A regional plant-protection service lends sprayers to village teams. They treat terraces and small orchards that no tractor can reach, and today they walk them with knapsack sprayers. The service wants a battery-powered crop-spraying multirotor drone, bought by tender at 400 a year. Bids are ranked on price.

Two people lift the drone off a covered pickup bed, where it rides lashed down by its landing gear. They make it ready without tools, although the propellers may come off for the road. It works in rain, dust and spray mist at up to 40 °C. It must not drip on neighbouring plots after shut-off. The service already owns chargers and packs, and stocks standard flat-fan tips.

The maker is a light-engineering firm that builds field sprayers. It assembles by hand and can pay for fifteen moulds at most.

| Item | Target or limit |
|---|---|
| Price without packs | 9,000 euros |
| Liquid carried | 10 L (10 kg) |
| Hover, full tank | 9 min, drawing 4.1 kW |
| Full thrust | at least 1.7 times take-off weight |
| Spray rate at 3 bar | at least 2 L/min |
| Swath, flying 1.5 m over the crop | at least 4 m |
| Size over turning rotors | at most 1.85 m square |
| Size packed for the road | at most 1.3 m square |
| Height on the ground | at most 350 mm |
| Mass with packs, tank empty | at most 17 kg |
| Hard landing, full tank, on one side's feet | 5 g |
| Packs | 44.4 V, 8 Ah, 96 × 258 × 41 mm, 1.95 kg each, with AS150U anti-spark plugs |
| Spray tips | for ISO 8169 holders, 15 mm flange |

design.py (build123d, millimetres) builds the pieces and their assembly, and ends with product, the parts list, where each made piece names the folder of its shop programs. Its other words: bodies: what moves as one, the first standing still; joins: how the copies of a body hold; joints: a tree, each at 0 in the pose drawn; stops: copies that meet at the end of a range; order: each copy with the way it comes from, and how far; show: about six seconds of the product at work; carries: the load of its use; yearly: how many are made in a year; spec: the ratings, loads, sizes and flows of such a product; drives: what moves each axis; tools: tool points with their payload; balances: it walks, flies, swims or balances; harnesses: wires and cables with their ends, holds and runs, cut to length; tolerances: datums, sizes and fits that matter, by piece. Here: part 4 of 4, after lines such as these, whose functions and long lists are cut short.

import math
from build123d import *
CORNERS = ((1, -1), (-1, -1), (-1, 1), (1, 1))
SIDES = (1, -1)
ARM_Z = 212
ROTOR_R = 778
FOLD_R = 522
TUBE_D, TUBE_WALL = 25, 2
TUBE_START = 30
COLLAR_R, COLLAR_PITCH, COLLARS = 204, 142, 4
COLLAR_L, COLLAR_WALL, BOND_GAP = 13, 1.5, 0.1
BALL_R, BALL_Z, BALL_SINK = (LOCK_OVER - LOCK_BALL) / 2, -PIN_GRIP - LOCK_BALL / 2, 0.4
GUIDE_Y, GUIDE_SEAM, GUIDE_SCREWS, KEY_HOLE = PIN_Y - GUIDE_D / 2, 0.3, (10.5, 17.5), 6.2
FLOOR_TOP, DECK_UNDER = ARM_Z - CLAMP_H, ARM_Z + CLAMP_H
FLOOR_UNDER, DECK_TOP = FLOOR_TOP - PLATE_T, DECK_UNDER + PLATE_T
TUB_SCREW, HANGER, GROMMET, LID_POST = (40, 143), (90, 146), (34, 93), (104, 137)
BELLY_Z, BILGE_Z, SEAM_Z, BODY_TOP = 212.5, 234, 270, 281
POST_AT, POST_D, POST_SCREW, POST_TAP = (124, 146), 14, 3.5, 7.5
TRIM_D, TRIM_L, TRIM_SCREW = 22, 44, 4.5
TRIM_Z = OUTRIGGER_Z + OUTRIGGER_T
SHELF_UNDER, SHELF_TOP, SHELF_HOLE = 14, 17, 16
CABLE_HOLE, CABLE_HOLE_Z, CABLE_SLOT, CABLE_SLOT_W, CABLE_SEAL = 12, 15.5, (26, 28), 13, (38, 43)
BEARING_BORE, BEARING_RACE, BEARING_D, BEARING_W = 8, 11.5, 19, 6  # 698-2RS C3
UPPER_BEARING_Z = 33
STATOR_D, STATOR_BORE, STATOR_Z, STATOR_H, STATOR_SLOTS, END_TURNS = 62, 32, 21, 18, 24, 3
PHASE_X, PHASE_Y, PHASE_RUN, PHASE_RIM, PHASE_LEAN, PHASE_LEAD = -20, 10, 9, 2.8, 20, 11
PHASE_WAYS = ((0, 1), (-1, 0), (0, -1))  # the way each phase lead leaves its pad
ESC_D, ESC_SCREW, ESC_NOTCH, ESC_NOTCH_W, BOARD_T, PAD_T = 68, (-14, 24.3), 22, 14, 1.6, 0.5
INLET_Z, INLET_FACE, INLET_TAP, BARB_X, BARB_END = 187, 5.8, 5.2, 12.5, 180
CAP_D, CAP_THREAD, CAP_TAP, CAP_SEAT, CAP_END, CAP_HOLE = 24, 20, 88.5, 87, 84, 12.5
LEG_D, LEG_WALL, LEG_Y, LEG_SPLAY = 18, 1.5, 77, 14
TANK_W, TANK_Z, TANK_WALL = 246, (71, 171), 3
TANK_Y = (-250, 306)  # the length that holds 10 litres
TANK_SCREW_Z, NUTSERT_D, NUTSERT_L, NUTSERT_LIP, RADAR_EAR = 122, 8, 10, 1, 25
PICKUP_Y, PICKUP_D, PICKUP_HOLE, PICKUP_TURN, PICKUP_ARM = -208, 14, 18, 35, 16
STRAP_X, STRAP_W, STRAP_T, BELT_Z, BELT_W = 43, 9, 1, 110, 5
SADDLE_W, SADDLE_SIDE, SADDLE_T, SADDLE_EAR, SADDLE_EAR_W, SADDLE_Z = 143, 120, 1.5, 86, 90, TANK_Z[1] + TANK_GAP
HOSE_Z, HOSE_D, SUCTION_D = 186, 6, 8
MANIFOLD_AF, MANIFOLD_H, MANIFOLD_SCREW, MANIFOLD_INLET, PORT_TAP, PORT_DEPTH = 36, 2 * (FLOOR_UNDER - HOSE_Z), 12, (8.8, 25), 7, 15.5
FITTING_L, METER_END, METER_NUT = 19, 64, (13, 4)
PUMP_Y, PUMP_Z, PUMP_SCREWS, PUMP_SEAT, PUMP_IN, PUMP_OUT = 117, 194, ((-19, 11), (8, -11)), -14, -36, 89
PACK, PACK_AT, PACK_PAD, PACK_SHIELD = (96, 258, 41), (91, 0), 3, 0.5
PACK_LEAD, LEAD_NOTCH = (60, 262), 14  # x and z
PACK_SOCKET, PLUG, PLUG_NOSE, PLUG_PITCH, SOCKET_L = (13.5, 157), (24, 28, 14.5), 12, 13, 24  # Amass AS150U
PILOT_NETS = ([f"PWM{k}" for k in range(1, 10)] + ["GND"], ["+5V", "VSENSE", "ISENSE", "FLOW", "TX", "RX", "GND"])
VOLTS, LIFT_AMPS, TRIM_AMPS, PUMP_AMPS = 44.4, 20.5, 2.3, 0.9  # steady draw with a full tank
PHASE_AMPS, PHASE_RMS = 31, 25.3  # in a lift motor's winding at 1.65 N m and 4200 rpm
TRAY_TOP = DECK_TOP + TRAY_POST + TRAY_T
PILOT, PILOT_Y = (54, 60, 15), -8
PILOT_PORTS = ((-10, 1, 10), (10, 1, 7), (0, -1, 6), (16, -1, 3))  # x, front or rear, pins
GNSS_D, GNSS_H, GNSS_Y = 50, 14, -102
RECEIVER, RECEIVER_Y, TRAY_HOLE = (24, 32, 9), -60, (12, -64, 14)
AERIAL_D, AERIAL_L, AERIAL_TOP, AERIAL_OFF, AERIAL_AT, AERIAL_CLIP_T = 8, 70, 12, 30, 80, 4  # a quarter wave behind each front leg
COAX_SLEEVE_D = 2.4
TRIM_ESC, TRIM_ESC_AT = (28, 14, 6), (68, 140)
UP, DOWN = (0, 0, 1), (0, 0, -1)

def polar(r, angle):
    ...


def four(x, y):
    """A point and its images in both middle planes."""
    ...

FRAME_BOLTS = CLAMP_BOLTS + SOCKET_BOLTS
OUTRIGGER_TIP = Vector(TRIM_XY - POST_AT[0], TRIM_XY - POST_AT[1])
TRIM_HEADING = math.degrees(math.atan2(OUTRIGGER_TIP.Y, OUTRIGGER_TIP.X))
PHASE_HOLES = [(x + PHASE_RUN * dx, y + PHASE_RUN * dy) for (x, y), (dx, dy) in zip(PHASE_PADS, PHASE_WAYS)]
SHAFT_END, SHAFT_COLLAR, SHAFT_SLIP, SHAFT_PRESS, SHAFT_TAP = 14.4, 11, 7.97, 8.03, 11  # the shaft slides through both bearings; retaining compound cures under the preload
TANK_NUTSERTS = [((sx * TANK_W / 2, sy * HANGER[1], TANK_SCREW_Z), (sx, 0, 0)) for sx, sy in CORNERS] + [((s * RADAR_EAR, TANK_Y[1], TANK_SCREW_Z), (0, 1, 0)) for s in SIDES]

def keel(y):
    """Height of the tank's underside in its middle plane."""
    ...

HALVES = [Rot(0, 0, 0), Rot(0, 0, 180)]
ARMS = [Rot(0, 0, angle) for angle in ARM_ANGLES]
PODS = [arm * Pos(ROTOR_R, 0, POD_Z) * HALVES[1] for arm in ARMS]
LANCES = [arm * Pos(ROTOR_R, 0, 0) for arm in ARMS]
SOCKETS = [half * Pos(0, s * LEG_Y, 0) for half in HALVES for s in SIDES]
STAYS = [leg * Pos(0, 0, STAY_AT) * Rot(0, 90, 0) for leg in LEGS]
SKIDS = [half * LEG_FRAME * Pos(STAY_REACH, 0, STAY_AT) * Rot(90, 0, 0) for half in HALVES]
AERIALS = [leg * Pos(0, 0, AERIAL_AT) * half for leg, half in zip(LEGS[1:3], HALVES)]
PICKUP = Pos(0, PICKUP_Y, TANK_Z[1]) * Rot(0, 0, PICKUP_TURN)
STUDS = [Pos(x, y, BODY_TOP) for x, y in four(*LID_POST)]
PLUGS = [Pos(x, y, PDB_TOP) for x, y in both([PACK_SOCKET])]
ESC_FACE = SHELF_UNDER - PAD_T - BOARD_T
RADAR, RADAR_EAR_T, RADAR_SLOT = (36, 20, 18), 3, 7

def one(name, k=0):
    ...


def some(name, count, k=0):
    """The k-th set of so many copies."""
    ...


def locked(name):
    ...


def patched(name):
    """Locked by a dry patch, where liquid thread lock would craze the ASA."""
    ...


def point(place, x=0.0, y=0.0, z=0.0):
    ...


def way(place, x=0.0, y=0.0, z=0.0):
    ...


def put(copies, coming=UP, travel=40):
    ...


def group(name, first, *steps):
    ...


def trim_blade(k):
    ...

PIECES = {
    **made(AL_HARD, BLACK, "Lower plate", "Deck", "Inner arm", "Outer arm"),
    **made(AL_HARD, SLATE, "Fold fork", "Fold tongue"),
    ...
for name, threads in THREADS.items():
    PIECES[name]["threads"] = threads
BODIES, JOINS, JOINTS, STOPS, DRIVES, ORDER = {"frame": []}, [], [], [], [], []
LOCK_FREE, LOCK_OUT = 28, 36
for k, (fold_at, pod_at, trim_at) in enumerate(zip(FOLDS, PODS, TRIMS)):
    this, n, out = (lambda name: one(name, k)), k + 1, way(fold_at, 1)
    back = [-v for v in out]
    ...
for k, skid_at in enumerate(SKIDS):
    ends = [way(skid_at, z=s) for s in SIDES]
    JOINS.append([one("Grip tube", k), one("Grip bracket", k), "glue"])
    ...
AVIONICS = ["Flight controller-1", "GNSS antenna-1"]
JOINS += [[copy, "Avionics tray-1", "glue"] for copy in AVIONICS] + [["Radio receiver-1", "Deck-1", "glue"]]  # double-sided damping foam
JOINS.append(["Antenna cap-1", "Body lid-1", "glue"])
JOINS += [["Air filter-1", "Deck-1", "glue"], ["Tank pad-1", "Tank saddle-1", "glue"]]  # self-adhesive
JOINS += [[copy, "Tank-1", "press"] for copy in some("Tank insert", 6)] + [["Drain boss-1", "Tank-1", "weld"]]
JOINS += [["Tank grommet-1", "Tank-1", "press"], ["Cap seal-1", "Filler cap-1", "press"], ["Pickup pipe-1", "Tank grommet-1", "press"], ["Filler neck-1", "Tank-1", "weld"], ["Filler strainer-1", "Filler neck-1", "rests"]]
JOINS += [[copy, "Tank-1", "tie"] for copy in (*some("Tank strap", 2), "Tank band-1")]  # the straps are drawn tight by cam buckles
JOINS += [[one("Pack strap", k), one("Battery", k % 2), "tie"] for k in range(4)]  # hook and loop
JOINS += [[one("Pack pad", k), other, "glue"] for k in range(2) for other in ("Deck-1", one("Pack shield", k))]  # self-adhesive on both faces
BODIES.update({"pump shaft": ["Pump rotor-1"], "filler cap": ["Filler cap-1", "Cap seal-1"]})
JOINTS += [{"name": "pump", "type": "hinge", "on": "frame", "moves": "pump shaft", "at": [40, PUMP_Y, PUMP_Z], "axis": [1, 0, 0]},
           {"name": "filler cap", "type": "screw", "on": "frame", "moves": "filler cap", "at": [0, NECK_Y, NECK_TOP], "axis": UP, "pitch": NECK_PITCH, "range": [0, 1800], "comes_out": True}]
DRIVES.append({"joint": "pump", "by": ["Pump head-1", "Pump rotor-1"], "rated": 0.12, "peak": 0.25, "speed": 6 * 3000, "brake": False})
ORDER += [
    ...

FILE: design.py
    group("tank", "Tank-1", *[put(one("Tank insert", k), out) for k, (_, out) in enumerate(TANK_NUTSERTS)], put("Filler neck-1"),
          *[put(f"Drain {name}-1", DOWN) for name in ("boss", "seal", "plug")], put("Tank grommet-1"), put("Pickup pipe-1", UP, 120),
          put("Filler strainer-1", UP, 60), put("@filler cap"), put("Radar altimeter-1", (0, 1, 0)), put(some(patched("Radar screw"), 2), (0, 1, 0))),
    *[group(f"lid post {k + 1}", one("Lid post", k), put(one("Stud pin", k), (1, 0, 0)), put(one("Post sleeve", k), UP, 50)) for k in range(4)],
    group("deck", "Deck-1", put(some("Grommet", 2)), put(some("Outrigger post", 4)), put(some(patched("Post screw"), 8), DOWN),
          *[put(f"@lid post {k + 1}") for k in range(4)], put(some(patched("Lid post screw"), 4), DOWN), put(some("Pump post", 2), DOWN)),
    group("board", "Distribution board-1", put(some("Pack socket", 2))),
    group("lid", "Body lid-1", put("Antenna cap-1")),
    {"put": ["Lower plate-1"]}, *[put(f"@whole arm {k + 1}") for k in range(4)],
    *[put(f"@leg {k + 1}", way(SOCKETS[k], 1)) for k in range(4)],
    *[put(f"@grip {k + 1}", DOWN) for k in range(2)], put(some(locked("Grip screw"), 6), DOWN),
    *[put(one(name, k), way(at, z=-1), 100) for k, at in enumerate(AERIALS) for name in ("Aerial clip", "Aerial")],
    put("Body tub-1"), put("@deck", UP, 60), put(some("Frame bolt", len(FRAME_BOLTS)), UP, 90), put(some(locked("Frame nut"), len(FRAME_BOLTS)), DOWN), put(some("Tub screw", 4), UP, 60),
    *[put(one("Skid stay", k), way(stay_at, z=1)) for k, stay_at in enumerate(STAYS)],
    *[put(f"@skid {k + 1}", way(skid_at, 1)) for k, skid_at in enumerate(SKIDS)],
    *[put(one("Sleeve nut", k), way(stay_at, z=1)) for k, stay_at in enumerate(STAYS)],
    *[put(one(locked("Stay bolt"), k), way(stay_at, z=-1), 100) for k, stay_at in enumerate(STAYS)],
    put(some("Corner insert", 4), UP, 50),
    *[put(f"@outrigger {k + 1}", (x, y, 0)) for k, (x, y) in enumerate(four(*polar(1, TRIM_HEADING)))], put(some(patched("Outrigger screw"), 8), UP, 50),
    put("@manifold", DOWN), put(some(locked("Manifold screw"), 2), DOWN), put("Tank saddle-1", DOWN), put(some(locked("Saddle screw"), 4), DOWN), put("Tank pad-1", DOWN),
    put(["Pump head-1", "Pump rotor-1"], (0, 1, 0), 90), put(some(patched("Pump screw"), 2), DOWN, 70),  # the pump is pushed onto the pressure hose
    put(some("Hanger spacer", 4), DOWN), *[{"put": [f"@arch {k + 1}"], "path": [[0, 0, -3], way(half, y=-40)]} for k, half in enumerate(HALVES)], put(some("Hanger screw", 4), UP, 70),
    put("@tank", DOWN, 220), *[put(one(patched("Tank screw"), k), out) for k, (_, out) in enumerate(TANK_NUTSERTS[:4])],
    {"put": some("Tank strap", 2), "in_place": "threaded"}, {"put": ["Tank band-1"], "in_place": "tied"},
    put(some("Board post", 4) + some("Tray post", 4), UP, 50), put(some("Trim controller", 4) + some("Pack pad", 2) + ["Air filter-1", "Radio receiver-1"], UP, 50),
    put("@board"), put(some(locked("Board screw"), 4)), put("Avionics tray-1"), put(some(locked("Tray screw"), 4)), put(AVIONICS),
    *[put(f"@lance {k + 1}", DOWN) for k in range(4)], put(some(locked("Cover screw"), 16), DOWN),
    put(some("Pack shield", 2), UP, 50), put(some("Battery", 2), UP, 50), {"put": some("Pack strap", 4), "in_place": "threaded"},
    put(some("Stud retainer", 4)), put("@lid"), put(some("Stud washer", 4)), *[{**put(one("Lid stud", k)), "turn": {"at": point(at), "axis": UP, "angle": 90}} for k, at in enumerate(STUDS)],
    *[put(f"@propeller {k + 1}") for k in range(4)], put(some(locked("Hub screw"), 4)), put([trim_blade(k) for k in range(4)]), put(some(locked("Trim hub screw"), 4)),
    put(some("Pack plug", 2), (0, 1, 0)),
]


def socket_on(ref, board="Distribution board-1", **more):
    return {"board": board, "ref": ref, **more}


def end_on(copy, by, at, out, **more):
    return {"on": copy, "by": by, "at": list(at), "out": list(out), **more}


def tie(copy, at, along):
    return {"tie": copy, "at": list(at), "along": list(along)}


def tape(copy, at, along):
    return {"by": "tape", "on": copy, "at": list(at), "along": list(along)}


def harness(name, after, a, b, run, holds=None, **carried):
    """One run from end a to end b."""
    return {"name": name, "after": after, "ends": {"a": a, "b": b}, "holds": holds or {}, "runs": [["a", *run, "b"]], **carried}


def pin_to_pin(nets, size="AWG26", amps=0.1):
    colour = lambda net: "red" if net[0] == "+" else "black" if net == "GND" or "PHASE" in net else "white"
    return [[net, f"a.{pin}", f"b.{pin}", f"{size} silicone {colour(net)}", 0.01 if colour(net) == "white" else amps] for pin, net in enumerate(nets, 1)]


def pilot_port(k):
    x, side, pins = PILOT_PORTS[k]
    return end_on("Flight controller-1", f"JST GH {pins}", (x, PILOT_Y + side * PILOT[1] / 2, TRAY_TOP + PILOT[2] / 2), (0, side, 0), row=[-1, 0, 0])


# Rails: +BAT, 44.4 V, 92 A steady; at 6200 rpm, for seconds, 60 A an arm and 260 A in all. Two packs in parallel, each with its own protection.
#        Their AS150U plugs are the main switch: they go in last and come out first, outside at the tail, clear of all rotor discs.
#        +5V, 1 A, from a converter with a 1 A fuse on the distribution board; +5VS, for the sensors outside, through a switch that limits it to 0.3 A. 12 V and 3.3 V are made on each speed controller.
# Lift motors: speed controller in the pod, with current limit, trip and thermistor, by the arm loom (50 A fuse, XT60, opto-coupled throttle pair) and three phase leads. No encoders or brakes: commutation is sensorless.
# Trim motors: potted controllers on the deck, by a trim feed with a 5 A fuse and a trim motor lead. Pump: its own controller, by the pump lead with a 2 A fuse.
# Flow meter and radar: flight controller inputs, by their leads and the sensor link. GNSS and receiver: their own leads; two aerials on the front legs, by coax.
# On a lost link or a low battery the pump stops and the rotors run on: the aircraft hovers for 3 s, flies home by GNSS and lands by radar; without GNSS it lands where it is.
# The stop is the radio's guarded kill switch, which alone takes all nine throttles to zero in flight.
HOSE = [{"kind": "white PU hose", "d": HOSE_D, "from": "a", "to": "b"}]
HARNESSES, BOARD_IN, COVERS_ON, PLUMBED = [], one(locked("Board screw")), one(locked("Cover screw")), one(locked("Manifold screw"))
INNER_TIE = (425, 0, ARM_Z - (TUBE_D + HOSE_D) / 2)
OUTER_TIE = (COLLAR_R + (COLLARS - 1) * COLLAR_PITCH, 0, INNER_TIE[2] - COLLAR_WALL - 0.3)

for k, (arm, pod_at, (sx, sy)) in enumerate(zip(ARMS, PODS, CORNERS)):
    this, n, out = (lambda name: one(name, k)), k + 1, way(arm, 1)
    sided, corner = (lambda *points: [[sx * x, y, z] for x, y, z in points]), (lambda x, y, z: [round(sx * x, 3), round(sy * y, 3), z])
    along_arm = lambda *points: [point(arm, *p) for p in points]
    to_power = sided((12, 10, 216), (15, 3, 229), (24, 14, 240)) if sy > 0 else sided((10, -10, 217), (6, 0, 231), (8, 16, 240))
    to_throttle = sided((11, 14, 218), (12, 14, 234), (18, 30, 250), (25, 55, 255)) if sy > 0 else sided((10, -14, 220), (5, -8, 240), (5, 25, 250), (9, 55, 255))
    HARNESSES.append({
        "name": f"Arm loom {n}", "after": one(locked("Controller screw"), 2 * k),  # soldered on the bench; the tubes and the fold are then slid over it
        "ends": {**{end: socket_on(f"J{first + k}", keyed="numbered sleeve", after=BOARD_IN, fitted_in_place=True) for end, first in (("power", 3), ("throttle", 7))},
                 "plus": socket_on("J1", this("Speed controller"), out=way(pod_at, 1)), "minus": socket_on("J2", this("Speed controller"), out=way(pod_at, 1)),
                 "signal": socket_on("J3", this("Speed controller"), out=way(pod_at, *polar(1, 15)))},
        "holds": {"root": {"by": this("Cable bung"), "at": point(arm, TUBE_START + 2, 0, ARM_Z), "along": out, "after": this("Cable bung")},
                  "seal": {"by": this("Cable seal"), "at": point(pod_at, sum(CABLE_SEAL) / 2, 0, CABLE_HOLE_Z), "along": out}},
        "runs": [{"via": ["root", 738, "seal"], "cover": "braid"}, ["root", 69, *to_power, "power"], ["root", 120 - 10 * sy, *to_throttle, "throttle"], ["seal", 25, "plus"], ["seal", 25, "minus"],
                 ["seal", 28, point(pod_at, ESC_NOTCH + 3, -5, ESC_FACE - 1.6), "signal"]],
        "wires": [[f"+BAT{n}>+BAT", "power.2", "plus.1", "AWG12 silicone red", LIFT_AMPS], ["GND", "power.1", "minus.1", "AWG12 silicone black", LIFT_AMPS],
                  [f"PWM{n}>PWM", "throttle.1", "signal.1", "AWG26 silicone white", 0.01], ["GND>RETURN", "throttle.2", "signal.2", "AWG26 silicone black", 0.01]]})
    for i, (phase, (x, y), (dx, dy)) in enumerate(zip("ABC", PHASE_HOLES, PHASE_WAYS)):  # the board lies face down, so its y is the pod's -y
        drop, lean = polar(1, PHASE_LEAN)
        lead = end_on(this("Stator winding"), "lead", point(pod_at, x, -y, STATOR_Z - END_TURNS), way(pod_at, -dx * lean, dy * lean, -drop))
        pad = socket_on(f"J{4 + i}", this("Speed controller"), out=way(pod_at, dx, -dy))
        HARNESSES.append(harness(f"Phase lead {n}{phase}", one(locked("Controller screw"), 2 * k), lead, pad, [PHASE_LEAD], wires=[[f"PHASE_{phase}", "a.1", "b.1", "AWG12 PTFE black", PHASE_RMS]]))

    HARNESSES.append(harness(f"Arm hose {n}", PLUMBED, end_on(this("Hose fitting"), "fitting", point(arm, MANIFOLD_AF / 2 + FITTING_L, 0, HOSE_Z), out),
                             end_on(this("Hose elbow"), "fitting", point(arm, ROTOR_R - BARB_X, 0, BARB_END), DOWN, after=COVERS_ON),
                             [389, *along_arm((170, 0, 184), (340, 0, 195)), "inner tie", 220, *along_arm((FOLD_R, GUIDE_Y, 176)), "outer tie", 160, *along_arm((734, 0, 161))],
                             {"inner tie": tie(this("Inner arm"), point(arm, *INNER_TIE), out), "outer tie": tie(some("Arm collar", COLLARS, k)[-1], point(arm, *OUTER_TIE), out)}, cables=HOSE))

    on_outrigger = lambda r, z: corner(*(Vector(POST_AT) + Vector(*polar(r, TRIM_HEADING), TRIM_Z + z)))
    inward, esc_z = corner(*polar(-1, TRIM_HEADING), 0), DECK_TOP + TRIM_ESC[2] / 2
    esc_end = lambda s: end_on(this("Trim controller"), "lead" if s < 0 else "solder", corner(TRIM_ESC_AT[0] + s * TRIM_ESC[0] / 2, TRIM_ESC_AT[1], esc_z), corner(s, 0, 0), row=[0, 1, 0], pitch=2)
    HARNESSES.append(harness(f"Trim motor lead {n}", BOARD_IN, end_on(this("Trim motor stator"), "lead", on_outrigger(OUTRIGGER_TIP.length - TRIM_D / 2, 2.5), inward), esc_end(1),
                             [69, "tie", 88, corner(130, 154, 262), corner(112, 152, 258), corner(98, 147, 241)], {"tie": tie(this("Outrigger"), on_outrigger(35.5, 1.9), inward)},
                             wires=pin_to_pin([f"PHASE_{phase}" for phase in "UVW"], "AWG22", TRIM_AMPS)))
    front = [103, *sided((39, -126, 233)), "tape", 147, *sided((39, 0, 245), (38, 30, 250), (35, 64, 264))]
    front_holds = {"tape": tape("Deck-1", (sx * 36, -52, DECK_TOP + 1.9), (0, 1, 0))}
    HARNESSES.append(harness(f"Trim feed {n}", BOARD_IN, esc_end(-1), socket_on(f"J{11 + k}", keyed="length"), *([[55, *sided((46, 140, 246), (39, 134, 264))]] if sy > 0 else [front, front_holds]),
                             wires=pin_to_pin([f"+BAT{5 + k}", "GND", f"PWM{5 + k}"], "AWG22", TRIM_AMPS)))

for k, (s, plug_at, aerial_at) in enumerate(zip(SIDES, PLUGS, AERIALS)):
    lead = end_on(one("Battery", k), "lead", (s * PACK_LEAD[0], PACK[1] / 2, PACK_LEAD[1]), (0, 1, 0), row=[-1, 0, 0], pitch=6.4)
    cups = end_on(one("Pack plug", k), "solder", point(plug_at, 0, PLUG[1], PLUG[2] / 2), (0, 1, 0), row=[1, 0, 0], pitch=PLUG_PITCH, amps=70, mm2=8.4)
    HARNESSES.append(harness(f"Pack lead {k + 1}", one("Pack plug", k), lead, cups, [140, [s * PACK_LEAD[0], 185, PACK_LEAD[1]], [s * 37, 212, 254]], wires=pin_to_pin(["GND", "+BAT"], "AWG8", 2 * (LIFT_AMPS + TRIM_AMPS) + PUMP_AMPS)))
    jack = end_on("Radio receiver-1", "U.FL", (s * 5, RECEIVER_Y + 12, DECK_TOP + RECEIVER[2]), UP, exit=[0, 1, 0], after="Radio receiver-1")
    holds = {"leg": tie(one("Leg", k + 1), point(aerial_at, 0, (LEG_D + COAX_SLEEVE_D) / 2, 65), way(aerial_at, z=1)), "plate": tape("Lower plate-1", (s * 76, 0, FLOOR_TOP + COAX_SLEEVE_D / 2), (-s, 0, 0))}
    HARNESSES.append({
        "name": f"Aerial lead {k + 1}", "after": one("Aerial", k),
        "ends": {"a": end_on(one("Aerial", k), "lead", point(aerial_at, 0, AERIAL_OFF, AERIAL_TOP), way(aerial_at, z=1)), "b": jack}, "holds": holds,
        "runs": [["a", 60, "leg"],
                 {"via": ["leg", 135, [s * 132, -63, 174], [s * 114, -45, 183], [s * 106, -12, 194], "plate"], "cover": "sleeve"},  # sleeved through the lower plate's window
                 ["plate", 140, [s * 30, -1, 200], [s * 5, -15, 202], [s * 3, -22, 225], [s * 4, -31, 241], "b"]],
        "cables": [{"kind": "coax RG178", "d": 1.8, "from": "a", "to": "b"}]})

GX, GY = GROMMET
TANK_TAPES = {name: tape("Tank-1", (-STRAP_X - 10, y, TANK_Z[1] + 1.5), (0, -1, 0)) for name, y in (("tail", 262), ("arch", 156))}
SUCTION_X, SUCTION_Z = -SADDLE_W / 2 - SUCTION_D / 2, SADDLE_Z + 3
HARNESSES += [
    harness("Suction hose", "Tank band-1", end_on("Pickup pipe-1", "fitting", point(PICKUP, 0, PICKUP_ARM, HOSE_Z - TANK_Z[1]), way(PICKUP, y=1)), end_on("Pump head-1", "fitting", (PUMP_IN, PUMP_Y, HOSE_Z), (-1, 0, 0)),
            [103, "nose", 120, [SUCTION_X, -56, SUCTION_Z], "saddle", 155, [SUCTION_X - 4, 76, SUCTION_Z], [-68, 108, 183]],
            {"nose": tape("Tank-1", (-62, -112, TANK_Z[1] + SUCTION_D / 2), (-0.28, 0.96, 0)), "saddle": tape("Tank saddle-1", (SUCTION_X, 0, SUCTION_Z + 1), (0, 1, 0))},
            cables=[{**HOSE[0], "d": SUCTION_D}]),
    harness("Pressure hose", "Pump head-1", end_on("Pump head-1", "fitting", (0, PUMP_OUT, HOSE_Z), (0, -1, 0)), end_on("Flow meter-1", "fitting", (0, METER_END, HOSE_Z), (0, 1, 0)), [25], cables=HOSE),
    harness("Pump lead", BOARD_IN, end_on("Pump head-1", "lead", (29, PUMP_Y - 22, PUMP_Z), (1, 0, 0)), socket_on("J15"),
            [100, [41, GY, 201], [GX + 2, GY, BELLY_Z], [GX, GY, 240], [GX, 102, 257]], wires=pin_to_pin(["+BAT9", "GND", "PWM9"], "AWG24", PUMP_AMPS)),
    harness("Flow meter lead", BOARD_IN, end_on("Flow meter-1", "lead", (-12, METER_END - 9, HOSE_Z), (0, 1, 0)), socket_on("J16"),
            [120, [-16, 74, HOSE_Z], [-29, 87, 195], [2 - GX, GY, BELLY_Z], [2 - GX, GY, 238], [2 - GX, 100, 253]], wires=pin_to_pin(["+5VS", "FLOW", "GND"])),
    harness("Radar lead", BOARD_IN, end_on("Radar altimeter-1", "lead", (-12, TANK_Y[1] + 8, TANK_SCREW_Z + RADAR[2] / 2), UP), socket_on("J17"),
            [95, [-34, TANK_Y[1] - 4, 162], "tail", 110, "arch", 175, [-50, 106, 175], [-2 - GX, GY, BELLY_Z], [-2 - GX, GY, 240], [-GX, 104, 259]], TANK_TAPES, wires=pin_to_pin(["+5VS", "TX", "RX", "GND"], amps=0.2)),
    harness("Throttle link", "Flight controller-1", pilot_port(0), socket_on("J18"), [70], wires=pin_to_pin(PILOT_NETS[0], "AWG28")),
    harness("Sensor link", "Flight controller-1", pilot_port(1), socket_on("J19"), [70], wires=pin_to_pin(PILOT_NETS[1], amps=0.6)),
    harness("GNSS lead", "Flight controller-1", end_on("GNSS antenna-1", "lead", (0, GNSS_Y + GNSS_D / 2, TRAY_TOP + 5), (0, 1, 0)), pilot_port(2), [37],
            wires=pin_to_pin(["+5V", "GNSS_TX", "GNSS_RX", "SCL", "SDA", "GND"], "AWG28")),
    harness("Receiver lead", "Flight controller-1", end_on("Radio receiver-1", "lead", (8, TRAY_HOLE[1], DECK_TOP + RECEIVER[2]), UP), pilot_port(3), [45, [*TRAY_HOLE[:2], TRAY_TOP]],
            wires=pin_to_pin(["+5V", "SBUS", "GND"], "AWG28")),
]


def every(joint, value):
    return {f"{joint} {k + 1}": value for k in range(4)}


def buttons(value):
    return {f"{ball}{side}": value for ball in every("lock ball", value) for side in "ab"}


def running(turns):
    return {**every("rotor", 360 * turns), **every("trim rotor", 540 * turns), "pump": 180 * turns}


product = {
    "name": "Agricultural spraying multirotor drone",
    "yearly": 400,
    "pieces": PIECES,
    "bodies": BODIES,
    "joins": JOINS,
    "joints": JOINTS,
    "stops": STOPS,
    "drives": DRIVES,
    "harnesses": HARNESSES,
    "order": ORDER,
    "tolerances": {"Motor shaft": {"features": [{"at": [SHAFT_SLIP / 2, 0, UPPER_BEARING_Z], "size": [-0.004, 0.005], "ra": 0.8}]},  # 8 e6
                   "Stator carrier": {"features": [{"at": [BEARING_D / 2, 0, UPPER_BEARING_Z], "size": [-0.021, 0], "ra": 0.8}]}},  # M7
    "tools": [{"on": "Tank-1", "at": [0, sum(TANK_Y) / 2, keel(sum(TANK_Y) / 2) + TANK_WALL], "payload_kg": 10}],
    "carries": [{"on": ["Tank-1"], "newtons": 100}],
    "balances": True,
    "show": [
        {"move": running(2), "seconds": 1.2},
        {"move": running(10), "seconds": 2.4, "steady": True},
        {"move": buttons(BALL_SINK), "seconds": 0.1},
        {"move": every("lock", LOCK_FREE), "seconds": 0.3},
        {"move": every("fold", 90), "seconds": 1},
        {"move": every("fold", 0), "seconds": 1},
        {"move": every("lock", 0), "seconds": 0.3},
        {"move": buttons(0), "seconds": 0.1},
    ],
    # Estimates for a 10 litre sprayer: the mass with batteries and an empty tank, the power and time in a hover with a full one.
    "spec": {"grams": 14800, "size": [1640, 1640, 312], "volts": VOLTS, "watts": 4100, "run_hours": 0.15, "use": "vehicle, outdoor, wet",
             "loads": [{"on": "Pod-1", "newtons": 120, "way": list(UP), "at": point(PODS[0], z=SHELF_TOP)}],  # a lift rotor at full throttle
             "flows": [{"of": "water", "bar": 3, "in": [0, METER_END - 2, HOSE_Z], "out": point(ARMS[0], MANIFOLD_AF / 2 + FITTING_L - 2, 0, HOSE_Z), "bore": 2},
                       {"of": "water", "bar": 3, "in": point(LANCES[0], -BARB_X, 0, BARB_END + 1), "out": point(LANCES[0], z=CAP_END + 2), "bore": 1}]},
}
